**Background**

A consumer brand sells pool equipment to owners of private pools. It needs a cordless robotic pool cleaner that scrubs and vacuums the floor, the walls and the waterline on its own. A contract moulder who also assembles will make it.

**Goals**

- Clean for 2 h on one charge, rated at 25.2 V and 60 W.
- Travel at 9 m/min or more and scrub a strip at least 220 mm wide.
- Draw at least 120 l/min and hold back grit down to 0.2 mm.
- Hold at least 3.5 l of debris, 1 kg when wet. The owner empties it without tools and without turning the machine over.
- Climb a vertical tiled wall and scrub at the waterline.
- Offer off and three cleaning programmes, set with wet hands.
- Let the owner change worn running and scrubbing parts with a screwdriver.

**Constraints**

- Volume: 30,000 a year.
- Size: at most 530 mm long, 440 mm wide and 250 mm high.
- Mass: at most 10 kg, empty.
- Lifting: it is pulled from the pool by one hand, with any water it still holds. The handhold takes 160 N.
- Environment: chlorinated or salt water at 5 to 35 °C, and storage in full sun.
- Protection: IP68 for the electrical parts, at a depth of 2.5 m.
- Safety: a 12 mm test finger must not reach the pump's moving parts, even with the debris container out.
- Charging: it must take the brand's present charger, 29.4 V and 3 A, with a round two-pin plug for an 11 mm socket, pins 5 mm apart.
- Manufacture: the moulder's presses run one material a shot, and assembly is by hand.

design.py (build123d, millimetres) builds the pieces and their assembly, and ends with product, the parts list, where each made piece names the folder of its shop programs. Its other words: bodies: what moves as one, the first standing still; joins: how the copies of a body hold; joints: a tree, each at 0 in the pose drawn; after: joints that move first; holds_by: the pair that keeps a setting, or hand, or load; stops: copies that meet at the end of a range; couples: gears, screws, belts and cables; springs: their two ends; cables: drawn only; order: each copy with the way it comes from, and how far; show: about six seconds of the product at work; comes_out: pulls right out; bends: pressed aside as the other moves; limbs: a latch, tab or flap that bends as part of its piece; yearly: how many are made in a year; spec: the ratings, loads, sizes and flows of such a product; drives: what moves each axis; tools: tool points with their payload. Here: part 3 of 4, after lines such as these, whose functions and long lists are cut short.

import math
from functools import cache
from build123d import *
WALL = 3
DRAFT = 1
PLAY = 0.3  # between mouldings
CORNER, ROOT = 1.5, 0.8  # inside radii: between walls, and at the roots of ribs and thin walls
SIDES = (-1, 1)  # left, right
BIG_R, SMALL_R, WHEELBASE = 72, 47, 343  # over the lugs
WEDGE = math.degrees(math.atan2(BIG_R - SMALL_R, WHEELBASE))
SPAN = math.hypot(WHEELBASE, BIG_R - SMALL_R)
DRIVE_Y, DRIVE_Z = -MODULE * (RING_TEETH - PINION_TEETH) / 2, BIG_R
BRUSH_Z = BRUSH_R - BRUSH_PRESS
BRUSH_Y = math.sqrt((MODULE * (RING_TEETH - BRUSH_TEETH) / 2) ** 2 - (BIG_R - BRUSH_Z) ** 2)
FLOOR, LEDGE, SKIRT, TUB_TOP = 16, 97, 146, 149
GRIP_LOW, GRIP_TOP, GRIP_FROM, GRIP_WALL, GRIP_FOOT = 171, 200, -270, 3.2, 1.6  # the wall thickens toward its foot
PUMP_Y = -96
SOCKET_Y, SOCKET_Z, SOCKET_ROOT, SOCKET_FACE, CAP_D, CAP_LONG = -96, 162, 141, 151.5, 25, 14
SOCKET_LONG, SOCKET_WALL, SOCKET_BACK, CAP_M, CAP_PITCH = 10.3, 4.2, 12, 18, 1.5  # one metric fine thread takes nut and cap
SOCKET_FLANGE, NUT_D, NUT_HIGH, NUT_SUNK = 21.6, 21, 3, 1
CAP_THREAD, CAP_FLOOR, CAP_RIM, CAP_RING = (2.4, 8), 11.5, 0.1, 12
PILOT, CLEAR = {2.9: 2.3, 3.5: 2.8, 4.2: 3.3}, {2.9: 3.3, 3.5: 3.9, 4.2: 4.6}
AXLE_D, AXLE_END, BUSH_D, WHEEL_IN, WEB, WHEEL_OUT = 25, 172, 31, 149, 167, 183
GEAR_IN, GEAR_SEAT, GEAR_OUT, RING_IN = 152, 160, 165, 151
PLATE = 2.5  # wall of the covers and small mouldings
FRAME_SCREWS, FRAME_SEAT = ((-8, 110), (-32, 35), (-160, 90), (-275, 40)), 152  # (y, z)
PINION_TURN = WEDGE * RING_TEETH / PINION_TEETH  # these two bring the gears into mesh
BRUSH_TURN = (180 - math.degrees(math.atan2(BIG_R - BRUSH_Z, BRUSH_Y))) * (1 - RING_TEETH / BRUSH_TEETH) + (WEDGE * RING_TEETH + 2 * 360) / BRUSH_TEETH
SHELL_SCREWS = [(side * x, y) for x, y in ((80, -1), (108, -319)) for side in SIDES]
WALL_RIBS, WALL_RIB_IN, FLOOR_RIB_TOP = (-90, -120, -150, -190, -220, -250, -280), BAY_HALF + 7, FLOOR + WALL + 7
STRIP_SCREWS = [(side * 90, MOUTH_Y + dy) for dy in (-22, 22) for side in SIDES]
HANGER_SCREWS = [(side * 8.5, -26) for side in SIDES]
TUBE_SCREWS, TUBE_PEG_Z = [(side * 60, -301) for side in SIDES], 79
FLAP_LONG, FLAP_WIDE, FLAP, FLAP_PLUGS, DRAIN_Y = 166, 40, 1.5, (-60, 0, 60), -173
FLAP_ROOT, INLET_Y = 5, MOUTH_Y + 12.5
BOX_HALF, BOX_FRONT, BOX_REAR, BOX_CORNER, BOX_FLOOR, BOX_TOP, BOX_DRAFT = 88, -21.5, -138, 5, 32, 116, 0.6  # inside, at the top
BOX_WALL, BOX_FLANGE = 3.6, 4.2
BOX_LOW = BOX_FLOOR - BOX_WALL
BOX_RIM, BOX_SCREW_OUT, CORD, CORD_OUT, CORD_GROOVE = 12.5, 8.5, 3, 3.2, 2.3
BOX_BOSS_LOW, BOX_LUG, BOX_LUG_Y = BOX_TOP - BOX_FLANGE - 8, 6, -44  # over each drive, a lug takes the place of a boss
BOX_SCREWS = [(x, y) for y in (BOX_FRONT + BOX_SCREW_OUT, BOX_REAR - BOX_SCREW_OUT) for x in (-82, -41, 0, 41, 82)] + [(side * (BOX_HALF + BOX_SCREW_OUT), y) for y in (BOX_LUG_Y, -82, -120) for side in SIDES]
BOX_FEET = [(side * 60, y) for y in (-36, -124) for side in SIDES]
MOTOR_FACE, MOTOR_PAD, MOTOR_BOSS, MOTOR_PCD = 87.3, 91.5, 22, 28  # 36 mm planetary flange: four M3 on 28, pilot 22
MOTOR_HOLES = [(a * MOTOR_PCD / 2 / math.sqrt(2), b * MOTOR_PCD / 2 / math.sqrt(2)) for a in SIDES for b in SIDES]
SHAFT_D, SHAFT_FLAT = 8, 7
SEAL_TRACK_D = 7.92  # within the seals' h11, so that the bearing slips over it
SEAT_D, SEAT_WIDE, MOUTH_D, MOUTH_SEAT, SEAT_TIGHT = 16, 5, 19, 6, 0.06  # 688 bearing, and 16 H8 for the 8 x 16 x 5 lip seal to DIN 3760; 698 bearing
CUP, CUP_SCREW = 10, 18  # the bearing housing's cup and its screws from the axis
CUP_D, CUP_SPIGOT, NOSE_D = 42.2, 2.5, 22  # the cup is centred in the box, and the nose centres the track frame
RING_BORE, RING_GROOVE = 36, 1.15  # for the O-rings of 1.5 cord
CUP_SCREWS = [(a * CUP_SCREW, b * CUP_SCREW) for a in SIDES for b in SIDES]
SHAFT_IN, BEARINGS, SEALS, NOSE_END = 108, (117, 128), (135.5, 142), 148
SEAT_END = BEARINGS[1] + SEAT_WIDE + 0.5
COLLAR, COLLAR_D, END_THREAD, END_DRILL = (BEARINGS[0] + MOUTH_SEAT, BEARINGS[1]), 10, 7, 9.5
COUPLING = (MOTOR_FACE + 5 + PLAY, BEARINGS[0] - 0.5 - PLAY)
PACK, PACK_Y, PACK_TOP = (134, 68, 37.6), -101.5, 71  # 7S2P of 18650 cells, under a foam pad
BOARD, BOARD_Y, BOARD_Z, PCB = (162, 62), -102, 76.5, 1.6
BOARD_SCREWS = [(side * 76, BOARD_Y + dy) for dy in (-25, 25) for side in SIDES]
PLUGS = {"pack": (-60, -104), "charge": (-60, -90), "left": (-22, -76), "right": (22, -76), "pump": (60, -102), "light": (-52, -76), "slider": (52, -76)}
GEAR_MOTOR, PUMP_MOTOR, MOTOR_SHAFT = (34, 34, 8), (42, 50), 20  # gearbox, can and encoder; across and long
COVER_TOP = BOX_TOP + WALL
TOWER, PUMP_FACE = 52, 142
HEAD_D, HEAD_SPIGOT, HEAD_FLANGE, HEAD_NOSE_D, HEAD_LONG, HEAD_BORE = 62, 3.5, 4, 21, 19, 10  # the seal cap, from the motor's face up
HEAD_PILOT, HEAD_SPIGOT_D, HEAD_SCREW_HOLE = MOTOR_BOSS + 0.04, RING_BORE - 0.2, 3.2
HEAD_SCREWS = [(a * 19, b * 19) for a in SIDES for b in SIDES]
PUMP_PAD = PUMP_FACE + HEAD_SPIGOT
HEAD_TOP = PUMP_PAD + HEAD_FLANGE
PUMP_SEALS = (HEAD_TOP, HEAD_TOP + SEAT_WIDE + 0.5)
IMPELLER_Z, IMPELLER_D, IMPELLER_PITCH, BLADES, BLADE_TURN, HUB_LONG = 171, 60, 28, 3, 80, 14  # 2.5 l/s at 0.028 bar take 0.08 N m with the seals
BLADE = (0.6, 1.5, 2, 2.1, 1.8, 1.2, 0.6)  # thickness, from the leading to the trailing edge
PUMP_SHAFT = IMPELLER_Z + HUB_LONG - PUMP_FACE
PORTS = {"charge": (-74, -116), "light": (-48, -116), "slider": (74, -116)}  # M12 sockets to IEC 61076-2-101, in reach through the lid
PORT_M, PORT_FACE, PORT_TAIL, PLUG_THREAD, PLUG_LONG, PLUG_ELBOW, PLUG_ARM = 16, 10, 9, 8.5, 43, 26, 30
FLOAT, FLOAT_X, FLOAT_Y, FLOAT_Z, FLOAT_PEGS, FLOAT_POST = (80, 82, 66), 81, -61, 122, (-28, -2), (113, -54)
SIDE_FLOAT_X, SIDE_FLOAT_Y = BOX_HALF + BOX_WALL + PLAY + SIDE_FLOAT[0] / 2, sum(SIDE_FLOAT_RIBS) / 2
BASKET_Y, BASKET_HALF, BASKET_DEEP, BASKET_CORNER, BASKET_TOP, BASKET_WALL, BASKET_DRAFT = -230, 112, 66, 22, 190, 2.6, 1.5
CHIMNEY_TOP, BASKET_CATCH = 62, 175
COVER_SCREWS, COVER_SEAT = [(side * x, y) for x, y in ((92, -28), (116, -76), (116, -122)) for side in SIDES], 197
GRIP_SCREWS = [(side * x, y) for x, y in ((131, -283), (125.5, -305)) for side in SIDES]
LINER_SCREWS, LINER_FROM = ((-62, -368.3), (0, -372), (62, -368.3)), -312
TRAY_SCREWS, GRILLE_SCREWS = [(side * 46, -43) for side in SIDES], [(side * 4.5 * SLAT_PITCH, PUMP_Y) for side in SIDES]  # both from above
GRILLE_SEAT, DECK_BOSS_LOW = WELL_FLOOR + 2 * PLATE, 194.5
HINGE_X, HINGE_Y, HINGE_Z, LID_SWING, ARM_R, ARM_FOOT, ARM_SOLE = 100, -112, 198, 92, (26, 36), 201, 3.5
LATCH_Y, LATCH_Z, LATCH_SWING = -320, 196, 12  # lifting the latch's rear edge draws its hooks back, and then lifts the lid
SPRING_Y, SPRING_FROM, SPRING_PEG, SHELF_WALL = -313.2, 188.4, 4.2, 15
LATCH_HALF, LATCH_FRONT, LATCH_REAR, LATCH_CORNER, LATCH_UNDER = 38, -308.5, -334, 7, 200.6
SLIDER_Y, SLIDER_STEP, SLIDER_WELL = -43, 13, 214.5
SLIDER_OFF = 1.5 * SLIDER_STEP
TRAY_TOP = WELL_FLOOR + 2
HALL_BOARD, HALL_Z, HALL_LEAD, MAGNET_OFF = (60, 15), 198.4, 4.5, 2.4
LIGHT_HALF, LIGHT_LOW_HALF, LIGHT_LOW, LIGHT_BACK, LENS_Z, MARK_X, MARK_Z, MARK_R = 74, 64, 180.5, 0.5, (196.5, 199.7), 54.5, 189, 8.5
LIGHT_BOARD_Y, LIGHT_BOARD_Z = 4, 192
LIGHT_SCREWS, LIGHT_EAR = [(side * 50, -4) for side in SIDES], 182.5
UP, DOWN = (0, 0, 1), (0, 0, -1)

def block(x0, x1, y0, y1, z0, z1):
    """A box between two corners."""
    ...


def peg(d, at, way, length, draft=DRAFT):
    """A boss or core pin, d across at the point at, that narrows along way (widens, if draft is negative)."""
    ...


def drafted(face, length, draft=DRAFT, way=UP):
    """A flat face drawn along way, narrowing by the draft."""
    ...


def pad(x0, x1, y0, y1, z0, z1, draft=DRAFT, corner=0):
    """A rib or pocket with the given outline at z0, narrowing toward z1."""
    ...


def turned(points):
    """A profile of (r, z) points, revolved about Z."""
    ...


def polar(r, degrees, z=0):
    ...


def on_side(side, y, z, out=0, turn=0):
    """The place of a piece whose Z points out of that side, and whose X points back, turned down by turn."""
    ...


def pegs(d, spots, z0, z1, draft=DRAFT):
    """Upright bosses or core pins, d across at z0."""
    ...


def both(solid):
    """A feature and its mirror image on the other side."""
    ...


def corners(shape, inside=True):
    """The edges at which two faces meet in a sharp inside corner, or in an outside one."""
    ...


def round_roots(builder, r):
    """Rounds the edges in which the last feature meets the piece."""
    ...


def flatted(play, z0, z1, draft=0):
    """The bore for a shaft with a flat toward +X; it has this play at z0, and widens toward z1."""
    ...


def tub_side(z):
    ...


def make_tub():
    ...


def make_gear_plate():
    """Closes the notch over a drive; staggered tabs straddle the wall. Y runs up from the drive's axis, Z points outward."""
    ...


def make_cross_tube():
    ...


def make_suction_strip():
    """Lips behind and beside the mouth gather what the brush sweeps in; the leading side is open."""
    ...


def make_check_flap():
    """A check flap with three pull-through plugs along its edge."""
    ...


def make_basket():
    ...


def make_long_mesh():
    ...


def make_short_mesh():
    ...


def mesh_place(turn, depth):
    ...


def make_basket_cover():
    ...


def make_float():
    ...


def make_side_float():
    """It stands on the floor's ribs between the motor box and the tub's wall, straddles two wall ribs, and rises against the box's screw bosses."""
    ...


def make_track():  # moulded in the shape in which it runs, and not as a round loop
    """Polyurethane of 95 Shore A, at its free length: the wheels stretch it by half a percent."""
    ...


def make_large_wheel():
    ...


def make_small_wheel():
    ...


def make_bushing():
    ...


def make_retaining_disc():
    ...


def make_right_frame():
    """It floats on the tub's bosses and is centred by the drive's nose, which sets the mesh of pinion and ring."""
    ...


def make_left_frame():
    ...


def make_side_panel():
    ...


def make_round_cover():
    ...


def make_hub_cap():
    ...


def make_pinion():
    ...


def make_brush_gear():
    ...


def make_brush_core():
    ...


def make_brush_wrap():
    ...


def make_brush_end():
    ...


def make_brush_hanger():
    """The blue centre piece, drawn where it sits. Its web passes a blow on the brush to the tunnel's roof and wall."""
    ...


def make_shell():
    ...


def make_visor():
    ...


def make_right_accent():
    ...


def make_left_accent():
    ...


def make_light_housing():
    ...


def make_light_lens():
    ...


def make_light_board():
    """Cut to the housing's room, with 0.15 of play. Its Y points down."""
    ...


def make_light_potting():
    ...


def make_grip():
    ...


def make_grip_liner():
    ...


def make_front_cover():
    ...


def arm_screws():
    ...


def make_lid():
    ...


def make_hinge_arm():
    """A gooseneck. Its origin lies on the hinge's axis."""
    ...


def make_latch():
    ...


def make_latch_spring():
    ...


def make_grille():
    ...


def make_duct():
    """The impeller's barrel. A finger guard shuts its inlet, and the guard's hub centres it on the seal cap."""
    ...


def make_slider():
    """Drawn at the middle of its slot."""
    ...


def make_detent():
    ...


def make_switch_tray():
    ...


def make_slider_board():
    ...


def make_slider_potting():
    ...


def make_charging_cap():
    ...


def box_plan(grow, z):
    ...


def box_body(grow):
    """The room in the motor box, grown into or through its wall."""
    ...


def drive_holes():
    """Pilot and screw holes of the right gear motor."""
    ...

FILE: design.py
def make_motor_box():
    floor, under = BOX_FLOOR, BOX_TOP - BOX_FLANGE
    bosses = [(x, y) for x, y in BOX_SCREWS if y != BOX_LUG_Y]
    webs = [pad(x - 1, x + 1, y, y + math.copysign(6, BOARD_Y - y), under + 1, under - 7.5) if abs(x) < BOX_HALF else pad(x, x - math.copysign(6, x), y - 1, y + 1, under + 1, under - 7.5) for x, y in bosses]
    with BuildPart() as box:
        add(box_body(BOX_WALL))
        fillet(box.edges().group_by(Axis.Z)[0], BOX_WALL + CORNER)
        add(Solid.make_loft([box_plan(grow, z).outer_wire() for grow, z in ((BOX_RIM, BOX_TOP), (BOX_RIM - 0.06, under + 0.2), (1, under))], ruled=True))
        round_roots(box, CORNER)
        add([*pegs(7, bosses, under + 1, BOX_BOSS_LOW), *webs, *pegs(10, BOX_FEET, BOX_LOW + 1, FLOOR + WALL)])
        with BuildSketch(Plane.YZ.offset(BOX_HALF + 1), mode=Mode.PRIVATE) as lug_root:  # the lugs are drafted along the side slides
            with Locations((BOX_LUG_Y, BOX_BOSS_LOW)):
                RectangleRounded(BOX_LUG, under + 2 - BOX_BOSS_LOW, CORNER, align=(Align.CENTER, Align.MIN))
        add(both(drafted(lug_root.sketch, BOX_SCREW_OUT + BOX_LUG / 2 - 1, way=(1, 0, 0))))
        add(both(peg(CUP_D + 5.2, (BOX_HALF + 1, DRIVE_Y, DRIVE_Z), (1, 0, 0), MOTOR_PAD + CUP_SPIGOT - BOX_HALF - 1)))
        add(both(peg(CUP_D + 0.1, (MOTOR_PAD, DRIVE_Y, DRIVE_Z), (1, 0, 0), CUP_SPIGOT, 0)), mode=Mode.SUBTRACT)  # centres the bearing housing on the motor
        add([boss for a, b in CUP_SCREWS for boss in both(peg(7.6, (BOX_HALF + 1, DRIVE_Y + a, DRIVE_Z + b), (1, 0, 0), MOTOR_PAD + CUP - BOX_HALF - 1))])
        add(box_body(0), mode=Mode.SUBTRACT)
        fillet(box.edges().filter_by_position(Axis.Z, floor - 0.1, floor + 0.1), CORNER)
        add([seat for a, _ in MOTOR_HOLES[::2] for seat in both(block(MOTOR_FACE, BOX_HALF + 1, DRIVE_Y + a - 3.5, DRIVE_Y + a + 3.5, DRIVE_Z - 17, DRIVE_Z + 15))])
        pack_front = PACK_Y + PACK[1] / 2 + PLAY
        add([*pegs(8, BOARD_SCREWS, floor - 1, PACK_TOP, 0.6), pad(-50, 50, pack_front, pack_front + 2.2, floor - 1, floor + 12), *both(pad(PACK[0] / 2 + PLAY, PACK[0] / 2 + 2.5, PACK_Y - 16, PACK_Y + 16, floor - 1, floor + 12))])
        fillet([edge for edge in box.edges(Select.NEW) if (edge.center() - Vector(0, pack_front, floor)).length > 1], ROOT)  # but for the corner in which the pack's edge lies
        add([pad(x - 1.2, x + 1.2, BOX_REAR - 1, PACK_Y - PACK[1] / 2 - PLAY, floor - 1, floor + 26, 0.5) for x in (-45, 0, 45)])
        add(drafted(box_plan(CORD_OUT + 1.95, BOX_TOP), CORD_GROOVE, 0, DOWN) - drafted(box_plan(CORD_OUT - 1.95, BOX_TOP), CORD_GROOVE, 0, DOWN), mode=Mode.SUBTRACT)
        add([*pegs(PILOT[2.9] + 0.1, BOX_SCREWS, BOX_TOP, BOX_TOP - 11, BOX_DRAFT), *pegs(PILOT[4.2], BOX_FEET, FLOOR, BOX_LOW + 1.4, 0), *pegs(PILOT[2.9], BOARD_SCREWS, PACK_TOP, PACK_TOP - 10, 0), *pegs(4.2, BOARD_SCREWS, BOX_LOW, PACK_TOP - 12.5, 0.6),
             *(h for hole in drive_holes() for h in both(hole)), *(h for a, b in CUP_SCREWS for h in both(peg(PILOT[3.5], (MOTOR_PAD + CUP, DRIVE_Y + a, DRIVE_Z + b), (-1, 0, 0), 10.8, 0)))], mode=Mode.SUBTRACT)
    return box.part


def tower(inset=0):
    half = TOWER / 2 - inset
    return pad(-half, half, PUMP_Y - half, PUMP_Y + half, BOX_TOP, PUMP_PAD - inset, 1, 8 - inset)


def float_pegs():
    return [(side * (FLOAT_X + x), FLOAT_Y) for side in SIDES for x in FLOAT_PEGS]


def head_screws():
    return [(x, PUMP_Y + y) for x, y in HEAD_SCREWS]


def make_box_cover():
    with BuildPart() as cover:
        extrude(box_plan(BOX_RIM, BOX_TOP), amount=WALL, dir=UP)
        add(drafted(box_plan(-PLAY, BOX_TOP), WALL, way=DOWN) - drafted(box_plan(-2.4, BOX_TOP), WALL, 0, DOWN))  # locating lip
        fillet(corners(cover).filter_by(lambda edge: abs(edge.center().X) < BOX_HALF - 1.5 and BOX_REAR + 1.5 < edge.center().Y < BOX_FRONT - 1.5), ROOT)
        add([tower(), *pegs(9.9, float_pegs(), COVER_TOP - 1, FLOAT_Z + 21)])
        round_roots(cover, CORNER)
        add([pad(-BOX_HALF, BOX_HALF, y - 1.1, y + 1.1, COVER_TOP - 1, FLOAT_Z) for y in (FLOAT_Y + 24, FLOAT_Y - 24, BOX_REAR + 7)])
        round_roots(cover, ROOT)
        add([tower(WALL), *pegs(5.4, float_pegs(), BOX_TOP, FLOAT_Z + 18.5)], mode=Mode.SUBTRACT)
        fillet(corners(cover).group_by(Axis.Z)[-1], CORNER)
        add(pegs(9, head_screws(), PUMP_PAD - 1, PUMP_PAD - 12.5))  # blind bosses in the tower's corners
        add([*pegs(CLEAR[2.9], BOX_SCREWS, BOX_TOP, COVER_TOP, 0), *pegs(PORT_M + 0.2, PORTS.values(), BOX_TOP, COVER_TOP, 0), *pegs(PORT_M + 4.2, PORTS.values(), BOX_TOP, BOX_TOP + RING_GROOVE, 0),
             *pegs(PILOT[3.5], head_screws(), PUMP_PAD, PUMP_PAD - 10, 0), peg(RING_BORE, (0, PUMP_Y, PUMP_PAD), DOWN, WALL, 0), peg(RING_BORE + 4.2, (0, PUMP_Y, PUMP_PAD), DOWN, RING_GROOVE, 0)], mode=Mode.SUBTRACT)
    return cover.part


def seal_seat(shoulder, end):
    """The profile of a bore for lip seals, from its lead-in down to its shoulder."""
    return [(SEAT_D / 2 + 0.4, end), (SEAT_D / 2, end - 1), (SEAT_D / 2, shoulder)]


def make_bearing_housing():
    """A cup with an O-ring groove over the motor's screws, a square flange, and a nose with two bearings and two seals."""
    r, foot, nose, long = SEAT_D / 2, CUP_D / 2, NOSE_D / 2, NOSE_END - MOTOR_PAD
    seal, back, first = SEALS[0] - MOTOR_PAD, BEARINGS[1] + SEAT_WIDE - MOTOR_PAD, BEARINGS[0] - MOTOR_PAD
    mouth, step, tight = MOUTH_D / 2, first + MOUTH_SEAT, SEAT_TIGHT / 2
    groove = [(RING_BORE / 2 - 0.2, 0), (RING_BORE / 2 - 0.2, RING_GROOVE), (RING_BORE / 2 + 1.9, RING_GROOVE), (RING_BORE / 2 + 1.9, 0)]
    outside = [(foot - 0.3, 0), (foot, 0.3), (foot, CUP_SPIGOT + 0.3), (foot + 0.2, CUP), (foot + 0.2, CUP + WALL),
               (mouth + 3.4, CUP + WALL), (mouth + 3, step + 1), (nose + 0.25, step + 4), (nose, long - 0.6), (nose - 0.6, long)]
    small_seat = [(r - tight, back), (r - tight, back - SEAT_WIDE), (r + 0.3, back - SEAT_WIDE - 1), (r + 0.4, step)]
    large_seat = [(mouth - tight, step), (mouth - tight, first), (mouth + 0.3, first - 1), (mouth + 0.5, CUP)]
    with BuildPart() as housing:
        with BuildSketch(Plane.XY.offset(CUP)):
            RectangleRounded(2 * CUP_SCREW + 9, 2 * CUP_SCREW + 9, 4.5)
            Circle(16, mode=Mode.SUBTRACT)
            with Locations(CUP_SCREWS):
                Circle(CLEAR[3.5] / 2, mode=Mode.SUBTRACT)
        extrude(amount=WALL)
        with BuildSketch(Plane.XZ):
            Polygon((17, 0), *groove, *outside, *seal_seat(seal, long), (6.7, seal), (6.7, back), *small_seat, *large_seat, (16.8, CUP), align=None)
        revolve(axis=Axis.Z)
        with PolarLocations(0, 4):
            add(Solid.make_loft([Wire.make_polygon([(r + 2, -w, z), (out, -w, z), (out, w, z), (r + 2, w, z)]) for out, w, z in ((20, 1.2, CUP + 1), (r + 5, 0.9, CUP + 20))], ruled=True))
    return housing.part

def make_seal_cap():
    """It centres the pump motor on the seals, and passes the motor's heat to the water. Its origin lies on the motor's face."""
    pilot, spigot, rim, nose, top = HEAD_PILOT / 2, HEAD_SPIGOT_D / 2, HEAD_D / 2, HEAD_NOSE_D / 2, HEAD_SPIGOT + HEAD_FLANGE
    with BuildPart() as cap:
        with BuildSketch(Plane.XZ):
            Polygon((pilot + 0.4, 0), (spigot - 0.4, 0), (spigot, 0.4), (spigot, HEAD_SPIGOT), (rim - 0.4, HEAD_SPIGOT), (rim, HEAD_SPIGOT + 0.4), (rim, top - 0.4), (rim - 0.4, top),
                    (nose, top), (nose, HEAD_LONG - 1), (nose - 1, HEAD_LONG), *seal_seat(top, HEAD_LONG), (HEAD_BORE / 2, top), (HEAD_BORE / 2, HEAD_SPIGOT), (pilot, HEAD_SPIGOT), (pilot, 0.4), align=None)
        revolve(axis=Axis.Z)
        add([*pegs(HEAD_SCREW_HOLE, MOTOR_HOLES, 0, top, 0), *pegs(CLEAR[3.5], HEAD_SCREWS, 0, top, 0)], mode=Mode.SUBTRACT)
    return cap.part


def make_output_shaft():
    r, collar, track = SHAFT_D / 2, COLLAR_D / 2, SEAL_TRACK_D / 2
    with BuildPart() as shaft:
        with BuildSketch(Plane.XZ):
            Polygon((0, SHAFT_IN), (r - 0.4, SHAFT_IN), (r, SHAFT_IN + 0.4), (r, COLLAR[0]), (collar, COLLAR[0]), (collar, COLLAR[1]), (r, COLLAR[1]), (r, SEAT_END), (track, SEAT_END + 0.5),
                    (track, GEAR_SEAT - 0.9), (r - 0.4, GEAR_SEAT), (1.5, GEAR_SEAT), (1.5, GEAR_SEAT - END_THREAD), (1.25, GEAR_SEAT - END_THREAD), (1.25, GEAR_SEAT - END_DRILL + 0.75), (0, GEAR_SEAT - END_DRILL), align=None)
        revolve(axis=Axis.Z)
        add([block(SHAFT_FLAT - r, SHAFT_D, -r, r, a, b) for a, b in ((SHAFT_IN, BEARINGS[0] - 0.5), (GEAR_IN, GEAR_SEAT))], mode=Mode.SUBTRACT)
    return shaft.part


def make_coupling():
    with BuildPart() as sleeve:
        add(peg(14, (0, 0, COUPLING[0]), UP, COUPLING[1] - COUPLING[0], 0.6))
        add([flatted(0.15, sum(COUPLING) / 2, end, 0.6) for end in COUPLING], mode=Mode.SUBTRACT)
    return sleeve.part


def blade_body(inner, outer, sections, spare=0):
    """A left-handed helical blade between two radii; each section says how far it reaches below and above the helix."""
    wires = []
    for k, (below, above) in enumerate(sections):
        turn = -spare + (BLADE_TURN + 2 * spare) * k / (len(sections) - 1)
        z = 3 + IMPELLER_PITCH * turn / 360
        wires.append(Wire.make_polygon([polar(r, -turn, z + dz) for r, dz in ((inner, -below), (outer, -below), (outer, above), (inner, above))]))
    return Solid.make_loft(wires)


def make_impeller():
    with BuildPart() as impeller:
        with PolarLocations(0, BLADES):
            add(blade_body(6, IMPELLER_D / 2, [(thick / 2, thick / 2) for thick in BLADE]))
        add(peg(14, (0, 0, 0), UP, HUB_LONG + PLATE, 0.7))
        add([flatted(0.04, HUB_LONG, 0, 0.6), peg(3.4, (0, 0, HUB_LONG), UP, PLATE, 0)], mode=Mode.SUBTRACT)
    return impeller.part


def make_board_tray():
    """Keeps the pack down and carries the main board."""
    with BuildPart() as tray:
        with BuildSketch(Plane.XY.offset(PACK_TOP)):
            with Locations((0, BOARD_Y)):
                RectangleRounded(*BOARD, 4)
            with Locations((-BOARD[0] / 2, PLUGS["pack"][1])):
                SlotOverall(16, 12, mode=Mode.SUBTRACT)
        extrude(amount=PLATE)
        add(pegs(7, BOARD_SCREWS, PACK_TOP + 1, BOARD_Z))
        add(pegs(CLEAR[2.9], BOARD_SCREWS, PACK_TOP, BOARD_Z, 0), mode=Mode.SUBTRACT)
    return tray.part


def make_main_board():
    with BuildPart() as board:
        with BuildSketch():
            Rectangle(*BOARD)
            with Locations([(x, y - BOARD_Y) for x, y in BOARD_SCREWS]):
                Circle(1.6, mode=Mode.SUBTRACT)
        extrude(amount=PCB)
    return board.part


# Bought parts


def motor_flange(d, long):
    """A round body behind z = 0 with the pilot and four tapped holes."""
    with BuildPart() as body:
        with Locations((0, 0, -long / 2)):
            Cylinder(d / 2, long)
        chamfer(body.edges(), 0.5)
        add(peg(MOTOR_BOSS, (0, 0, 0), UP, 2.5, 0))
        add([*pegs(3, MOTOR_HOLES, 0, -7, 0), peg(SHAFT_D + 0.2, (0, 0, 3), DOWN, 10, 0)], mode=Mode.SUBTRACT)
    return body.part


def make_gear_motor():
    gearbox, can, encoder = GEAR_MOTOR
    with BuildPart() as motor:
        add(motor_flange(36, gearbox))
        add([peg(35.8, (0, 0, -gearbox), DOWN, can, 0), peg(32, (0, 0, -gearbox - can), DOWN, encoder, 0)])
    return motor.part


def motor_shaft(long, flat):
    with BuildPart() as shaft:
        add(peg(SHAFT_D, (0, 0, -7), UP, long + 7, 0))
        chamfer(shaft.edges().group_by(Axis.Z)[-1], 0.4)
        add(block(SHAFT_FLAT - SHAFT_D / 2, SHAFT_D, -SHAFT_D, SHAFT_D, long - flat, long), mode=Mode.SUBTRACT)
    return shaft.part


def make_gear_motor_shaft():
    return motor_shaft(MOTOR_SHAFT, 15)


def make_pump_motor():
    return motor_flange(*PUMP_MOTOR)


def make_pump_shaft():
    with BuildPart() as shaft:
        add(motor_shaft(PUMP_SHAFT, HUB_LONG))
        add(peg(3, (0, 0, PUMP_SHAFT), DOWN, 8, 0), mode=Mode.SUBTRACT)
    return shaft.part


def make_pack():
    with BuildPart() as pack:
        with BuildSketch(Plane.XZ):
            RectangleRounded(PACK[0], PACK[2], 9.4)
        extrude(amount=PACK[1] / 2, both=True)
    return pack.part


def make_pack_pad():
    """Drawn squeezed from 2."""
    with BuildPart() as foam:
        with BuildSketch():
            Rectangle(110, 60)
        extrude(amount=PACK_TOP - BOX_FLOOR - PACK[2])
    return foam.part


def ring(points):
    with BuildPart() as part:
        with BuildSketch(Plane.XZ):
            Polygon(*points, align=None)
        revolve(axis=Axis.Z)
    return part.part


def bearing(d, wide, land):
    """Inner and outer ring of a shielded ball bearing for the output shaft."""
    bore, rim = SHAFT_D / 2, d / 2 - (land - SHAFT_D / 2)
    return (ring([(bore, 0), (land, 0), (land, wide), (bore, wide)]),
            ring([(land + 0.1, 0.3), (rim, 0.3), (rim, 0), (d / 2, 0), (d / 2, wide), (rim, wide), (rim, wide - 0.3), (land + 0.1, wide - 0.3)]))


def make_lip_seal():
    """The rubber coat is 0.2 larger than its seat. The lip faces the water, at +Z."""
    return ring([(5, 0), (7.7, 0), (8.1, 0.6), (8.1, SEAT_WIDE), (7, SEAT_WIDE), (6.9, 1.3), (5.6, 1.3), (5.6, 4.6), (4.9, 4.6), (3.8, 3.6), (4.9, 1.4)])


def o_ring(bore, cord):
    with BuildPart() as part:
        Torus((bore + cord) / 2, cord / 2)
    return part.part


def make_box_seal():
    path = box_plan(CORD_OUT, BOX_TOP - CORD_GROOVE / 2).outer_wire()
    with BuildPart() as seal:
        add(Solid.sweep(Face(Wire.make_circle(CORD / 2, Plane(origin=path @ 0, z_dir=path % 0))), path))
    return seal.part


def screw(d, long, head, high, tip):
    """A pan head screw with a cross recess."""
    with BuildPart() as part:
        add(turned([(0, -long), (tip[0] / 2, -long), (d / 2, tip[1] - long), (d / 2, 0), (head / 2, 0), (head / 2, 0.55 * high), (head / 3, high), (0, high)]))
        with BuildSketch(Plane.XY.offset(high)):
            Rectangle(0.85 * d, 0.22 * d)
            Rectangle(0.22 * d, 0.85 * d)
        extrude(amount=-0.55 * high, mode=Mode.SUBTRACT)
    return part.part


@cache
def tapping_screw(d, long):
    return screw(d, long, 1.9 * d, 0.83 * d, (0.2 * d, 0.8 * d))


@cache
def machine_screw(long):
    return screw(3, long, 5.6, 2.4, (2.3, 0.36))


def knurled_pin(d, long, knurl):
    """A hinge pin with a straight knurl at the end that goes in last."""
    with BuildPart() as pin:
        add(ring([(0, 0), (0.4 * d, 0), (d / 2, 0.1 * d), (d / 2, long - 0.1 * d), (0.4 * d, long), (0, long)]))
        with BuildSketch(Plane.XY.offset(0.1 * d)):
            with PolarLocations(d / 2 - 0.2, 12):
                RegularPolygon(0.32, 4)
        extrude(amount=knurl)
    return pin.part


def make_magnet():
    return ring([(0, 0), (2.85, 0), (3, 0.2), (3, 2.8), (2.85, 3), (0, 3)])


def port_socket():
    """An M12 panel socket for rear mounting: its flange lies under z = 0."""
    r = PORT_M / 2
    return ring([(0, -PORT_TAIL), (r - 1, -PORT_TAIL), (r - 1, -3), (r + 3, -3), (r + 3, 0), (r, 0), (r, PORT_FACE - 0.4), (r - 0.4, PORT_FACE), (6, PORT_FACE), (6, PORT_FACE - 9), (4.2, PORT_FACE - 9), (4.2, PORT_FACE - 0.5), (0, PORT_FACE - 0.5)])


def make_port_nut():
    with BuildPart() as nut:
        with BuildSketch():
            RegularPolygon(9.5, 6, major_radius=False)
            Circle(PORT_M / 2, mode=Mode.SUBTRACT)
        extrude(amount=3)
    return nut.part


def port_plug(angled=False):
    """A moulded M12 plug, straight or turned toward -X."""
    body = [(6.8, PLUG_ELBOW + 6), (0, PLUG_ELBOW + 6)] if angled else [(6.8, PLUG_LONG - 14), (4, PLUG_LONG), (0, PLUG_LONG)]
    with BuildPart() as plug:
        add(turned([(0, PLUG_THREAD + 0.5), (4.35, PLUG_THREAD + 0.5), (4.35, 0), (5.6, 0), (6, 0.4), (6, PLUG_THREAD), (7.5, PLUG_THREAD), (7.5, 17), (6.8, 17), *body]))
        if angled:
            add(peg(11, (0, 0, PLUG_ELBOW), (-1, 0, 0), PLUG_ARM, 3))
    return plug.part


def make_socket_nut():
    with BuildPart() as nut:
        with BuildSketch():
            Circle(NUT_D / 2)
            Circle(CAP_M / 2, mode=Mode.SUBTRACT)
        extrude(amount=NUT_HIGH)
        add(block(-NUT_D, NUT_D, -1, 1, NUT_HIGH - 1, NUT_HIGH), mode=Mode.SUBTRACT)  # slots for its key
    return nut.part


def make_socket():
    """For rear mounting, so that its lead and plug stay inside the shell. Two corners of its flange keep it from turning."""
    r, flange, end = CAP_M / 2, SOCKET_FLANGE / 2, CAP_THREAD[1] - 0.4
    with BuildPart() as socket:
        add(turned([(0, -SOCKET_BACK), (7, -SOCKET_BACK), (7, -SOCKET_WALL - PLATE), (flange, -SOCKET_WALL - PLATE), (flange, -SOCKET_WALL), (r, -SOCKET_WALL), (r, end), (8, end), (8, SOCKET_LONG), (5.5, SOCKET_LONG), (5.5, 2), (0, 2)]))
        add(block(-flange, flange, 0, -7, -SOCKET_WALL - PLATE, -SOCKET_WALL))
        add([*pegs(1.6, [(-2.5, 0), (2.5, 0)], 1, 8, 0), block(-1, 1, 4.3, 6, 1, SOCKET_LONG)])  # two pins and a key
    return socket.part


# Places


def up(x, y, z):
    return Pos(x, y, z)


def down(x, y, z):
    """The place of a screw that is driven upward, or of a piece upside down."""
    return Pos(x, y, z) * Rot(180, 0, 0)


def wedge_place(side):
    return on_side(side, 0, BIG_R, 0, WEDGE)


def drive_place(side, out=0):
    return on_side(side, DRIVE_Y, DRIVE_Z, out)


def shaft_place(side, out=0):
    return on_side(side, DRIVE_Y, DRIVE_Z, out, PINION_TURN)


def brush_place(side, out=0):
    return on_side(side, BRUSH_Y, BRUSH_Z, out, BRUSH_TURN)


def axle_places(side):
    return wedge_place(side), wedge_place(side) * Pos(SPAN, 0)


SOCKET_PLACE = on_side(-1, SOCKET_Y, SOCKET_Z, SOCKET_FACE)

if __name__ == "__main__":
    track, large_wheel, small_wheel, bushing, disc, panel, round_cover, hub_cap = (make() for make in (
        make_track, make_large_wheel, make_small_wheel, make_bushing, make_retaining_disc, make_side_panel, make_round_cover, make_hub_cap))
    pinion, brush_gear, brush_core, brush_wrap, brush_end, gear_plate, flap, foam, side_foam, arm = (make() for make in (
        make_pinion, make_brush_gear, make_brush_core, make_brush_wrap, make_brush_end, make_gear_plate, make_check_flap, make_float, make_side_float, make_hinge_arm))
    housing, shaft, coupling, gear_motor, gear_motor_shaft, lip_seal, nut = (make() for make in (
        make_bearing_housing, make_output_shaft, make_coupling, make_gear_motor, make_gear_motor_shaft, make_lip_seal, make_port_nut))
    port_ring, plug_z = o_ring(PORT_M, 1.5), BOX_TOP + PORT_FACE - PLUG_THREAD
    long_mesh, short_mesh, housing_ring, hinge_pin, latch_pin = make_long_mesh(), make_short_mesh(), o_ring(RING_BORE, 1.5), knurled_pin(4, 16, 2.4), knurled_pin(3, 8, 3)
    (large_inner, large_outer), (small_inner, small_outer) = bearing(MOUTH_D, MOUTH_SEAT, 5.75), bearing(SEAT_D, SEAT_WIDE, 5.3)
    assembly = Compound(children=[
        Location() * make_tub(),  # Tub-1
        Location() * make_cross_tube(),  # Cross tube-1
        Location() * make_suction_strip(),  # Suction strip-1
        up(0, DRAIN_Y, FLOOR) * flap,  # Check flap-1
        Pos(0, INLET_Y, CHIMNEY_TOP) * Rot(0, 180, 0) * flap,  # Check flap-2
        *[Pos(s * tub_side(DRIVE_Z), DRIVE_Y, DRIVE_Z) * Rot(0, 0, s * 90) * Rot(90 + DRAFT, 0, 0) * gear_plate for s in SIDES],  # Gear plate
        wedge_place(-1) * make_left_frame(),  # Left frame-1
        wedge_place(1) * make_right_frame(),  # Right frame-1
        *[place * bushing for s in SIDES for place in axle_places(s)],  # Bushing
        *[wedge_place(s) * large_wheel for s in SIDES],  # Large wheel
        *[axle_places(s)[1] * small_wheel for s in SIDES],  # Small wheel
        *[wedge_place(s) * disc for s in SIDES],  # Retaining disc
        *[wedge_place(s) * track for s in SIDES],  # Track
        *[wedge_place(s) * panel for s in SIDES],  # Side panel
        *[wedge_place(s) * round_cover for s in SIDES],  # Round cover
        *[wedge_place(s) * hub_cap for s in SIDES],  # Hub cap
        Location() * make_brush_hanger(),  # Brush hanger-1
        *[brush_place(s) * brush_core for s in SIDES],  # Brush core
        *[brush_place(s) * brush_wrap for s in SIDES],  # Brush wrap
        *[brush_place(s) * brush_end for s in SIDES],  # Brush end
        *[brush_place(s) * brush_gear for s in SIDES],  # Brush gear
        Location() * make_motor_box(),  # Motor box-1
        Location() * make_box_seal(),  # Box seal-1
        Location() * make_box_cover(),  # Box cover-1
        *[drive_place(s, MOTOR_FACE) * gear_motor for s in SIDES],  # Gear motor
        *[shaft_place(s, MOTOR_FACE) * gear_motor_shaft for s in SIDES],  # Gear motor shaft
        *[shaft_place(s) * coupling for s in SIDES],  # Coupling
        *[shaft_place(s) * shaft for s in SIDES],  # Output shaft
        *[drive_place(s, MOTOR_PAD) * housing for s in SIDES],  # Bearing housing
        *[drive_place(s, BEARINGS[0]) * large_inner for s in SIDES],  # Large bearing inner ring
        *[drive_place(s, BEARINGS[0]) * large_outer for s in SIDES],  # Large bearing outer ring
        *[drive_place(s, BEARINGS[1]) * small_inner for s in SIDES],  # Small bearing inner ring
        *[drive_place(s, BEARINGS[1]) * small_outer for s in SIDES],  # Small bearing outer ring
        *[drive_place(s, at) * lip_seal for s in SIDES for at in SEALS],  # Lip seal
        *[up(0, PUMP_Y, at) * lip_seal for at in PUMP_SEALS],  # Lip seal
        *[place * Pos(0, 0, RING_GROOVE / 2) * housing_ring for place in (drive_place(-1, MOTOR_PAD), drive_place(1, MOTOR_PAD), down(0, PUMP_Y, PUMP_PAD))],  # Housing O-ring
        *[shaft_place(s) * pinion for s in SIDES],  # Pinion
        up(0, PUMP_Y, PUMP_FACE) * make_pump_motor(),  # Pump motor-1
        up(0, PUMP_Y, PUMP_FACE) * make_pump_shaft(),  # Pump motor shaft-1
        up(0, PUMP_Y, PUMP_FACE) * make_seal_cap(),  # Seal cap-1
        up(0, PUMP_Y, IMPELLER_Z) * make_impeller(),  # Impeller-1
        up(0, PACK_Y, BOX_FLOOR + PACK[2] / 2) * make_pack(),  # Battery pack-1
        up(0, PACK_Y, BOX_FLOOR + PACK[2]) * make_pack_pad(),  # Battery pad-1
        Location() * make_board_tray(),  # Board tray-1
        up(0, BOARD_Y, BOARD_Z) * make_main_board(),  # Main board-1
        up(*PORTS["charge"], BOX_TOP) * port_socket(),  # Charge port-1
        up(*PORTS["light"], BOX_TOP) * port_socket(),  # Light port-1
        up(*PORTS["slider"], BOX_TOP) * port_socket(),  # Slider port-1
        *[up(x, y, BOX_TOP + RING_GROOVE / 2) * port_ring for x, y in PORTS.values()],  # Port O-ring
        *[up(x, y, COVER_TOP) * nut for x, y in PORTS.values()],  # Port nut
        up(*PORTS["charge"], plug_z) * port_plug(angled=True),  # Charge plug-1
        up(*PORTS["light"], plug_z) * port_plug(),  # Light plug-1
        up(*PORTS["slider"], plug_z) * port_plug(),  # Slider plug-1
        *[Pos(s * FLOAT_X, FLOAT_Y, FLOAT_Z) * Rot(0, 0, 90 - 90 * s) * foam for s in SIDES],  # Float
        *[Pos(s * SIDE_FLOAT_X, SIDE_FLOAT_Y, FLOOR_RIB_TOP) * Rot(0, 0, 90 - 90 * s) * side_foam for s in SIDES],  # Side float
        Location() * make_basket(),  # Basket-1
        *[mesh_place(turn, BASKET_DEEP) * long_mesh for turn in (0, 180)],  # Long mesh
        *[mesh_place(turn, BASKET_HALF) * short_mesh for turn in (90, 270)],  # Short mesh
        Location() * make_basket_cover(),  # Basket cover-1
        Location() * make_shell(),  # Shell-1
        Location() * make_grip(),  # Grip-1
        Location() * make_grip_liner(),  # Grip liner-1
        Location() * make_visor(),  # Visor-1
        Location() * make_left_accent(),  # Left accent-1
        Location() * make_right_accent(),  # Right accent-1
        Location() * make_light_housing(),  # Light housing-1
        Location() * make_light_lens(),  # Light lens-1
        Pos(0, LIGHT_BOARD_Y, LIGHT_BOARD_Z) * Rot(-90, 0, 0) * make_light_board(),  # Light board-1
        Location() * make_light_potting(),  # Light potting-1
        Location() * make_front_cover(),  # Front cover-1
        Location() * make_lid(),  # Lid-1
        *[up(s * HINGE_X, HINGE_Y, HINGE_Z) * arm for s in SIDES],  # Hinge arm
        *[on_side(s, HINGE_Y, HINGE_Z, HINGE_X - 8) * hinge_pin for s in SIDES],  # Hinge pin
        Location() * make_latch(),  # Latch-1
        *[on_side(s, LATCH_Y, LATCH_Z, LATCH_HALF - 4.3) * latch_pin for s in SIDES],  # Latch pin
        up(0, SPRING_Y, SPRING_FROM) * make_latch_spring(),  # Latch spring-1
        Location() * make_grille(),  # Grille-1
        Location() * make_duct(),  # Duct-1
        Location() * make_switch_tray(),  # Switch tray-1
        up(0, SLIDER_Y, HALL_Z) * make_slider_board(),  # Slider board-1
        Location() * make_slider_potting(),  # Slider potting-1
        Pos(SLIDER_OFF, 0) * make_slider(),  # Slider-1
        Pos(SLIDER_OFF, 0) * make_detent(),  # Detent-1
        up(SLIDER_OFF, SLIDER_Y - MAGNET_OFF, TRAY_TOP + 0.2) * make_magnet(),  # Magnet-1
        SOCKET_PLACE * make_socket(),  # Charging socket-1
        SOCKET_PLACE * Pos(0, 0, -NUT_SUNK) * make_socket_nut(),  # Socket nut-1
        SOCKET_PLACE * Pos(0, 0, SOCKET_LONG + 0.6) * o_ring(CAP_RING, 1.5),  # Cap O-ring-1
        SOCKET_PLACE * make_charging_cap(),  # Charging cap-1
        *[drive_place(s, MOTOR_PAD) * Pos(a, b) * machine_screw(10) for s in SIDES for a, b in MOTOR_HOLES],  # Motor screw
        *[up(a, PUMP_Y + b, HEAD_TOP) * machine_screw(12) for a, b in MOTOR_HOLES],  # Pump screw
        *[place * machine_screw(8) for place in (drive_place(-1, GEAR_SEAT + 2), drive_place(1, GEAR_SEAT + 2), up(0, PUMP_Y, IMPELLER_Z + HUB_LONG + PLATE))],  # End screw
        *[drive_place(s, MOTOR_PAD) * Pos(a, b, CUP + WALL) * tapping_screw(3.5, 13) for s in SIDES for a, b in CUP_SCREWS],  # Housing screw
        *[up(x, y, HEAD_TOP) * tapping_screw(3.5, 13) for x, y in head_screws()],  # Housing screw
        *[up(x, y, BOARD_Z + PCB) * tapping_screw(2.9, 16) for x, y in BOARD_SCREWS],  # Board screw
        *[up(x, y, COVER_TOP) * tapping_screw(2.9, 13) for x, y in BOX_SCREWS],  # Box screw
        *[down(x, y, FLOOR) * tapping_screw(4.2, 13) for x, y in BOX_FEET],  # Foot screw
        *[down(x, y, FLOOR - PLATE - 0.1) * tapping_screw(3.5, 9.5) for x, y in HANGER_SCREWS + TUBE_SCREWS],  # Floor screw
        *[down(x, y, FLOOR - PLATE) * tapping_screw(3.5, 9.5) for x, y in STRIP_SCREWS],  # Strip screw
        *[down(x, y, SKIRT) * tapping_screw(3.5, 16) for x, y in SHELL_SCREWS],  # Shell screw
        *[on_side(s, y, z, FRAME_SEAT + WALL) * tapping_screw(4.2, 13) for s in SIDES for y, z in FRAME_SCREWS],  # Frame screw
        *[wedge_place(s) * Pos(0, 0, AXLE_END + 3 * PLATE) * tapping_screw(4.2, 19) for s in SIDES],  # Hub screw
        *[wedge_place(s) * down(SPAN, 0, AXLE_END - WALL) * tapping_screw(4.2, 19) for s in SIDES],  # Panel screw
        *[brush_place(s, GEAR_SEAT + 2) * tapping_screw(3.5, 13) for s in SIDES],  # Brush screw
        *[down(x, y, GRIP_LOW - WALL) * tapping_screw(3.5, 13) for x, y in GRIP_SCREWS],  # Grip screw
        *[down(x, y, GRIP_LOW + PLAY) * tapping_screw(2.9, 9.5) for x, y in LINER_SCREWS],  # Liner screw
        *[down(x, y, LIGHT_LOW + 0.1) * tapping_screw(2.9, 9.5) for x, y in LIGHT_SCREWS],  # Light screw
        *[down(x, y, COVER_SEAT - PLATE) * tapping_screw(2.9, 9.5) for x, y in COVER_SCREWS],  # Cover screw
        *[up(x, y, TRAY_TOP) * tapping_screw(2.9, 9.5) for x, y in TRAY_SCREWS],  # Tray screw
        *[up(x, y, GRILLE_SEAT) * tapping_screw(2.9, 13) for x, y in GRILLE_SCREWS],  # Grille screw
        *[down(x, y, ARM_FOOT - ARM_SOLE) * tapping_screw(2.9, 9.5) for x, y in arm_screws()],  # Arm screw
    ])


def made(name, material, finish, **more):
    return {name: {"folder": name.lower().replace(" ", "_"), "material": material, "finish": finish, **more}}


def copies(name, first, last=None):
    return [f"{name}-{k}" for k in range(first, (last or first) + 1)]


def put(names, way, travel=60, **more):
    return {"put": [names] if isinstance(names, str) else names, "from": list(way), "travel": travel, **more}


def tapped(depth):
    return [{"male": False, "d": 3, "pitch": 0.5, "from": [x, y, 0], "to": [x, y, -depth]} for x, y in MOTOR_HOLES]


def plug(name):
    """Where a lead leaves its plug on the main board."""
    return (*PLUGS[name], BOARD_Z + PCB + 7), UP


def lead(d, finish, *points):
    return {"d": d, "finish": finish, "through": [["hull", list(at), list(way)] for at, way in points]}


def cores(d, colours, step, *points):
    """Single wires that run side by side, one step apart."""
    shifts = [Vector(step) * (k - (len(colours) - 1) / 2) for k in range(len(colours))]
    return [lead(d, f"{colour} rubber", *((Vector(at) + shift, way) for at, way in points)) for colour, shift in zip(colours, shifts)]


def port_tail(name):
    return (*PORTS[name], BOX_TOP - PORT_TAIL), UP


def plug_tail(name):
    (x, y), z = PORTS[name], BOX_TOP + PORT_FACE - PLUG_THREAD
    return ((x - PLUG_ARM, y, z + PLUG_ELBOW), (-1, 0, 0)) if name == "charge" else ((x, y, z + PLUG_LONG), UP)


def port(name, kind, shape):
    """The socket in the box cover and the plug on the lead."""
    return {f"{name} port": {"bought": f"M12 panel socket, {kind}, rear mount M16, IP68, potted, with wires", "material": "stainless steel 316", "finish": "stainless steel", "grams": 18,
                             "threads": [{"male": True, "d": PORT_M, "pitch": 1.5, "from": [0, 0, 0], "to": [0, 0, PORT_FACE]}, {"male": False, "d": 12, "pitch": 1, "from": [0, 0, PORT_FACE], "to": [0, 0, PORT_FACE - 9]}]},
            f"{name} plug": {"bought": f"M12 plug, {kind}, {shape}, IP68, moulded on its lead", "material": "stainless steel and TPU", "finish": "black plastic", "grams": 16,
                             "threads": [{"male": True, "d": 12, "pitch": 1, "from": [0, 0, 0], "to": [0, 0, PLUG_THREAD]}]}}


BLACK, GREY, BLUE, WHITE = "#242424 plastic", "#9c9da1 plastic", "#2f95ee plastic", "white plastic"
ACETAL = "acetal (POM)"
GEAR_MOTOR_NAME = "planetary gear motor 36 mm, 24 V 8 W, 40:1, 125 rpm, 0.5 N m, Hall encoder"
PUMP_NAME = "brushless motor 42 mm, 24 V 45 W, 2800 rpm, 0.15 N m, stainless shaft"
# All screws are A4; the M3 screws have a locking patch.
SCREWS = {"Motor screw": "ISO7045 M3x10", "End screw": "ISO7045 M3x8", "Housing screw": "TAPPING 3.5x13", "Board screw": "TAPPING 2.9x16", "Box screw": "TAPPING 2.9x13",
          "Foot screw": "TAPPING 4.2x13", "Floor screw": "TAPPING 3.5x9.5", "Strip screw": "TAPPING 3.5x9.5", "Shell screw": "TAPPING 3.5x16", "Frame screw": "TAPPING 4.2x13", "Hub screw": "TAPPING 4.2x19",
          "Panel screw": "TAPPING 4.2x19", "Brush screw": "TAPPING 3.5x13", "Grip screw": "TAPPING 3.5x13", "Liner screw": "TAPPING 2.9x9.5", "Light screw": "TAPPING 2.9x9.5", "Cover screw": "TAPPING 2.9x9.5",
          "Tray screw": "TAPPING 2.9x9.5", "Grille screw": "TAPPING 2.9x13", "Arm screw": "TAPPING 2.9x9.5"}
HANDS = ((1, -1, "left"), (2, 1, "right"))  # copy, side, name
AHEAD, BEHIND, LEFT, RIGHT, ALONG_X = (0, 1, 0), (0, -1, 0), (-1, 0, 0), (1, 0, 0), [1, 0, 0]


def drive_steps(k, s):
    """Gear motor, coupling and bearing housing of one side."""
    out, into = (s, 0, 0), (-s, 0, 0)
    return [
        {"put": [f"Gear motor-{k}", f"Gear motor shaft-{k}"], "path": [[-s * 21, 0, 0], [0, 0, 80]]},
        put(copies("Motor screw", 4 * k - 3, 4 * k), out, 30),
        put(f"Coupling-{k}", out, 30),
        {"group": f"drive {k}", "steps": [
            {"put": [f"Bearing housing-{k}"]},
            put([f"Small bearing outer ring-{k}", f"Small bearing inner ring-{k}"], into, 50),
            put(f"Output shaft-{k}", into, 80),
            put([f"Large bearing outer ring-{k}", f"Large bearing inner ring-{k}"], into, 40),
            put(f"Lip seal-{2 * k - 1}", out, 35), put(f"Lip seal-{2 * k}", out, 30),
            put(f"Housing O-ring-{k}", into, 15)]},
        put(f"@drive {k}", out, 40),
        put(copies("Housing screw", 4 * k - 3, 4 * k), out, 80)]


def side_steps(k, s, hand):
    """Frame, gears, wheels, track and covers of one side."""
    out = (s, 0, 0)
    return [
        put(f"{hand.title()} frame-1", out), put(copies("Frame screw", 4 * k - 3, 4 * k), out),
        put([f"Pinion-{k}", f"Brush gear-{k}"], out), put([f"End screw-{k}", f"Brush screw-{k}"], out),
        put(copies("Bushing", 2 * k - 1, 2 * k), out), put([f"Large wheel-{k}", f"Small wheel-{k}"], out), put(f"Retaining disc-{k}", out),
        {"put": [f"Track-{k}"], "in_place": "wound"},  # an endless loop, stretched over both wheels
        put(f"Side panel-{k}", out), put(f"Round cover-{k}", out), put(f"Hub screw-{k}", out), put(f"Hub cap-{k}", out), put(f"Panel screw-{k}", (-s, 0, 0), 50)]


MOTOR_UNIT = [
    {"put": ["Motor box-1"]}, *drive_steps(1, -1), *drive_steps(2, 1),
    put("Battery pack-1", UP, 100), put("Battery pad-1", UP), put("Board tray-1", UP), put("Main board-1", UP), put(copies("Board screw", 1, 4), UP), put("Box seal-1", UP, 20),
    {"group": "pump", "steps": [
        {"put": ["Box cover-1"]},
        {"group": "seal cap", "steps": [{"put": ["Seal cap-1"]}, put("Lip seal-5", UP, 20), put("Lip seal-6", UP, 20), put("Housing O-ring-3", DOWN, 15)]},
        put("@seal cap", UP), put(copies("Housing screw", 9, 12), UP), put(["Pump motor-1", "Pump motor shaft-1"], DOWN, 90), put(copies("Pump screw", 1, 4), UP),
        put(copies("Port O-ring", 1, 3), DOWN, 20), put([f"{name.title()} port-1" for name in PORTS], DOWN, 30), put(copies("Port nut", 1, 3), UP, 30)]},
    put("@pump", UP, 50), put(copies("Box screw", 1, len(BOX_SCREWS)), UP, 30)]

TOP = [
    {"put": ["Shell-1"]},
    {"group": "light", "steps": [{"put": ["Light housing-1"]}, put("Light lens-1", AHEAD, 20), put("Light board-1", BEHIND, 30), {"put": ["Light potting-1"], "in_place": "poured"}]},
    put("@light", AHEAD, 70), put(copies("Light screw", 1, 2), DOWN),
    {"group": "visor", "steps": [{"put": ["Visor-1"]}, put(["Left accent-1", "Right accent-1"], UP, 20)]},
    put("@visor", AHEAD, 150),
    put("Charging socket-1", (1, 0, 0), 30), put("Socket nut-1", (-1, 0, 0), 20),
    {"group": "cap", "steps": [{"put": ["Charging cap-1"]}, put("Cap O-ring-1", (1, 0, 0), 20)]}, put("@cap", (-1, 0, 0), 20),
    {"group": "grip", "steps": [{"put": ["Grip-1"]}, put("Grip liner-1", DOWN, 40), put(copies("Liner screw", 1, 3), DOWN, 20)]},
    put("@grip", UP), put(copies("Grip screw", 1, 4), DOWN),
    {"group": "switch", "steps": [{"put": ["Switch tray-1"]}, put("Slider board-1", DOWN, 20), {"put": ["Slider potting-1"], "in_place": "poured"}]},
    put("@switch", UP, 40), put(copies("Tray screw", 1, 2), UP, 30),
    {"group": "covers", "steps": [
        {"put": ["Front cover-1"]}, put(copies("Hinge arm", 1, 2), DOWN, 30), *(put(f"Hinge pin-{k}", (-s, 0, 0), 25) for k, s, _ in HANDS),
        put("Lid-1", UP, 40), put(copies("Arm screw", 1, 4), DOWN)]},
    put("@covers", UP, 70), put(copies("Cover screw", 1, 6), DOWN),
    put("Latch spring-1", UP, 30),
    {"put": ["Latch-1"], "turn": {"at": [0, LATCH_Y, LATCH_Z], "axis": [-1, 0, 0], "angle": LATCH_SWING}, "from": list(UP), "travel": 45},
    *(put(f"Latch pin-{k}", (-s, 0, 0), 12) for k, s, _ in HANDS)]

OUTLET_STEPS = [  # all from above, so that two screws open the way to the impeller
    put("Duct-1", UP, 80), put("Impeller-1", UP, 70), put("End screw-3", UP, 50),
    {"group": "slider", "steps": [{"put": ["Slider-1"]}, put(["Magnet-1", "Detent-1"], DOWN, 15)]}, put("@slider", UP, 30),
    put("Grille-1", UP, 40), put(copies("Grille screw", 1, 2), UP, 40)]

product = {
    "name": "Cordless tracked pool cleaner",
    "yearly": 30000,
    "pieces": {
        **made("Tub", "PC-ABS", BLACK), **made("Cross tube", "PC-ABS", BLACK), **made("Left frame", "PBT-GF30", BLACK), **made("Right frame", "PBT-GF30", BLACK), **made("Gear plate", "PC-ABS", BLACK),
        **made("Suction strip", "TPU", "black rubber"), **made("Check flap", "silicone", "grey rubber"),
        **made("Bushing", "HDPE", WHITE), **made("Large wheel", ACETAL, BLACK), **made("Small wheel", ACETAL, BLACK), **made("Retaining disc", ACETAL, GREY), **made("Track", "TPU", "#262626 rubber"),
        **made("Side panel", "ASA", BLACK), **made("Round cover", "ASA", BLACK), **made("Hub cap", "ASA", BLACK),

        **made("Brush hanger", ACETAL, BLUE), **made("Brush core", "PP", BLUE), **made("Brush end", ACETAL, BLUE), **made("Brush gear", "PBT-GF30", WHITE),
        **made("Brush wrap", "TPE", "#1c1c1c rubber"),
        **made("Motor box", "PBT-GF30", BLACK), **made("Box cover", "PBT-GF30", BLACK), **made("Bearing housing", "PBT-GF30", BLACK), **made("Board tray", "PBT-GF30", BLACK),
        **made("Coupling", "PBT-GF30", WHITE), **made("Pinion", "PBT-GF30", WHITE), **made("Impeller", "PA6-GF30", BLACK),
        **made("Float", "foam", "white foam"), **made("Side float", "foam", "white foam"),  # closed-cell, 60 g/l
        **made("Output shaft", "stainless steel 316", "stainless steel"), **made("Seal cap", "aluminium 6061-T6", "dark grey anodised aluminium"),
        **made("Main board", "FR4", "green"), **made("Light board", "FR4", "green"), **made("Slider board", "FR4", "green"),
        **made("Basket", "PP", "light grey plastic"), **made("Basket cover", "PP", "light grey plastic"),
        **made("Long mesh", "fabric", "white fabric"), **made("Short mesh", "fabric", "white fabric"),  # open polyester mesh of 180 micron, drawn as a solid sheet
        **made("Shell", "ASA", BLACK), **made("Grip", "ASA", BLACK), **made("Grip liner", "ASA", BLUE), **made("Visor", "ASA", "#111111 plastic"), **made("Left accent", "ASA", BLUE), **made("Right accent", "ASA", BLUE),
        **made("Light housing", "ASA", BLACK), **made("Front cover", "ASA", GREY), **made("Lid", "ASA", GREY), **made("Grille", "ASA", BLACK), **made("Duct", "ASA", "#1c4f80 plastic"),
        **made("Light lens", "PC", "#19f0a8 plastic"),
        **made("Hinge arm", "PA6-GF30", BLACK), **made("Latch", ACETAL, BLUE), **made("Latch spring", "stainless steel 304", "stainless steel"),
        **made("Switch tray", "ASA", BLACK), **made("Slider", "ASA", BLACK), **made("Detent", ACETAL, WHITE, flexible=True),
        **made("Charging cap", "ASA", BLACK, threads=[{"male": False, "d": CAP_M, "pitch": CAP_PITCH, "from": [0, 0, CAP_THREAD[0]], "to": [0, 0, CAP_THREAD[1]]}]),
        "Gear motor": {"bought": GEAR_MOTOR_NAME, "material": "steel and zinc", "finish": "steel", "grams": 350, "threads": tapped(7)},
        "Gear motor shaft": {"bought": GEAR_MOTOR_NAME, "material": "steel C45", "finish": "steel", "grams": 11},
        "Pump motor": {"bought": PUMP_NAME, "material": "steel", "finish": "blackened steel", "grams": 400, "threads": tapped(7)},
        "Pump motor shaft": {"bought": PUMP_NAME, "material": "stainless steel 316", "finish": "stainless steel", "grams": 19,
                             "threads": [{"male": False, "d": 3, "pitch": 0.5, "from": [0, 0, PUMP_SHAFT], "to": [0, 0, PUMP_SHAFT - 8]}]},
        "Battery pack": {"bought": "lithium-ion pack 7S2P 18650, 25.2 V 5.2 Ah, 10 A, with protection board and thermistor", "material": "cells in a PVC sleeve", "finish": "blue plastic", "grams": 740},
        "Battery pad": {"bought": "self-adhesive EPDM foam pad 110 x 60 x 2", "material": "foam", "finish": "black foam", "grams": 2},
        **{f"{size} bearing {part} ring": {"bought": f"BEARING {number}"} for size, number in (("Large", 698), ("Small", 688)) for part in ("inner", "outer")},
        "Lip seal": {"bought": "rotary shaft seal 8 x 16 x 5, FKM, stainless spring", "material": "rubber FKM", "finish": "brown rubber", "grams": 1.5},
        "Housing O-ring": {"bought": "ORING 36x1.5", "material": "rubber EPDM"}, "Cap O-ring": {"bought": "ORING 12x1.5", "material": "rubber EPDM"},
        "Box seal": {"bought": "O-ring 185 x 3, EPDM", "material": "rubber EPDM", "finish": "black rubber", "grams": 5},
        **port("Charge", "B-coded, 5 pins, 4 A", "angled"), **port("Light", "A-coded, 4 pins, 4 A", "straight"), **port("Slider", "A-coded, 8 pins, 2 A", "straight"),
        "Port O-ring": {"bought": "ORING 16x1.5", "material": "rubber EPDM"},
        "Port nut": {"bought": "panel nut M16 x 1.5, 19 across flats, stainless", "material": "stainless steel 316", "finish": "stainless steel", "grams": 3,
                     "threads": [{"male": False, "d": PORT_M, "pitch": 1.5, "from": [0, 0, 0], "to": [0, 0, 3]}]},
        "Charging socket": {"bought": "potted two-pin panel socket, rear mount M18 x 1.5, 30 V 5 A, IP68, with lead", "material": "PBT-GF30", "finish": "black plastic", "grams": 9,
                            "threads": [{"male": True, "d": CAP_M, "pitch": CAP_PITCH, "from": [0, 0, -SOCKET_WALL], "to": [0, 0, CAP_THREAD[1] - 0.4]}]},
        "Socket nut": {"bought": "slotted ring nut M18 x 1.5, 21 x 3, stainless", "material": "stainless steel 316", "finish": "stainless steel", "grams": 2,
                       "threads": [{"male": False, "d": CAP_M, "pitch": CAP_PITCH, "from": [0, 0, 0], "to": [0, 0, NUT_HIGH]}]},
        "Light potting": {"bought": "polyurethane potting resin", "material": "resin", "finish": "black plastic", "grams": 9},
        "Slider potting": {"bought": "polyurethane potting resin, 3 ml", "material": "resin", "finish": "black plastic", "grams": 4},
        "Pump screw": {"bought": "pan head sealing screw M3 x 12, A4, with an EPDM ring under its head", "material": "stainless steel 316", "finish": "stainless steel", "grams": 0.9,
                       "threads": [{"male": True, "d": 3, "pitch": 0.5, "from": [0, 0, 0], "to": [0, 0, -12]}]},
        "Magnet": {"bought": "sintered ferrite disc magnet 6 x 3", "material": "ferrite ceramic", "finish": "dark grey plastic", "grams": 0.4},
        "Hinge pin": {"bought": "knurled pin 4 x 16, stainless", "material": "stainless steel 316", "finish": "stainless steel", "grams": 1.6},
        "Latch pin": {"bought": "knurled pin 3 x 8, stainless", "material": "stainless steel 316", "finish": "stainless steel", "grams": 0.4},
        **{name: {"bought": size, "material": "stainless steel 316", "finish": "stainless steel"} for name, size in SCREWS.items()},
    },
    "bodies": {
        "hull": ["Tub-1"],
        **{f"{hand} wheel": [f"Large wheel-{k}"] for k, _, hand in HANDS},
        **{f"{hand} idler": [f"Small wheel-{k}"] for k, _, hand in HANDS},
        **{f"{hand} pinion": [f"{name}-{k}" for name in ("Pinion", "Output shaft", "Coupling", "Gear motor shaft", "End screw", "Large bearing inner ring", "Small bearing inner ring")] for k, _, hand in HANDS},
        **{f"{hand} brush": [f"Brush {name}-{k}" for name in ("end", "core", "wrap", "gear", "screw")] for k, _, hand in HANDS},
        "impeller": ["Impeller-1", "Pump motor shaft-1", "End screw-3"],
        "lid": ["Lid-1", *copies("Hinge arm", 1, 2), *copies("Arm screw", 1, 4), "Latch spring-1"],
        "latch": ["Latch-1", *copies("Latch pin", 1, 2)],
        "slider": ["Slider-1", "Detent-1", "Magnet-1"],
        "basket": ["Basket-1", "Basket cover-1", "Check flap-2", *copies("Long mesh", 1, 2), *copies("Short mesh", 1, 2)],
        "cap": ["Charging cap-1", "Cap O-ring-1"],
    },
    "joins": [
        *([f"{size} bearing {part} ring-{k}", f"{seat}-{k}", "press"] for size in ("Large", "Small") for part, seat in (("outer", "Bearing housing"), ("inner", "Output shaft")) for k in (1, 2)),  # the shaft's seats are ground to k5 and drawn at 8
        *([f"Lip seal-{k}", f"Bearing housing-{(k + 1) // 2}" if k < 5 else "Seal cap-1", "press"] for k in range(1, 7)),
        *(join for k in (1, 2) for join in (
            [f"Hub cap-{k}", f"Round cover-{k}", "snap"], [f"Float-{k}", "Box cover-1", "press"], [f"Brush wrap-{k}", f"Brush core-{k}", "press"],  # the wrap is stretched and hooked in
            [f"Hinge pin-{k}", "Front cover-1", "press"], [f"Latch pin-{k}", "Latch-1", "press"], [f"Long mesh-{k}", "Basket-1", "weld"], [f"Short mesh-{k}", "Basket-1", "weld"])),  # the frame is melted through the mesh
        ["Cap O-ring-1", "Charging cap-1", "snap"], ["Check flap-1", "Tub-1", "snap"], ["Check flap-2", "Basket-1", "snap"], ["Basket cover-1", "Basket-1", "snap"],
        ["Visor-1", "Shell-1", "glue"], ["Left accent-1", "Visor-1", "glue"], ["Right accent-1", "Visor-1", "glue"], ["Light lens-1", "Light housing-1", "glue"],
        ["Grip liner-1", "Grip-1", "glue"], ["Light board-1", "Light housing-1", "glue"],
        ["Light potting-1", "Light housing-1", "glue"], ["Light board-1", "Light potting-1", "glue"], ["Slider potting-1", "Switch tray-1", "glue"], ["Slider board-1", "Slider potting-1", "glue"],
        ["Battery pad-1", "Battery pack-1", "glue"], ["Magnet-1", "Slider-1", "glue"], ["Left accent-1", "Shell-1", "glue"], ["Right accent-1", "Shell-1", "glue"],
    ],
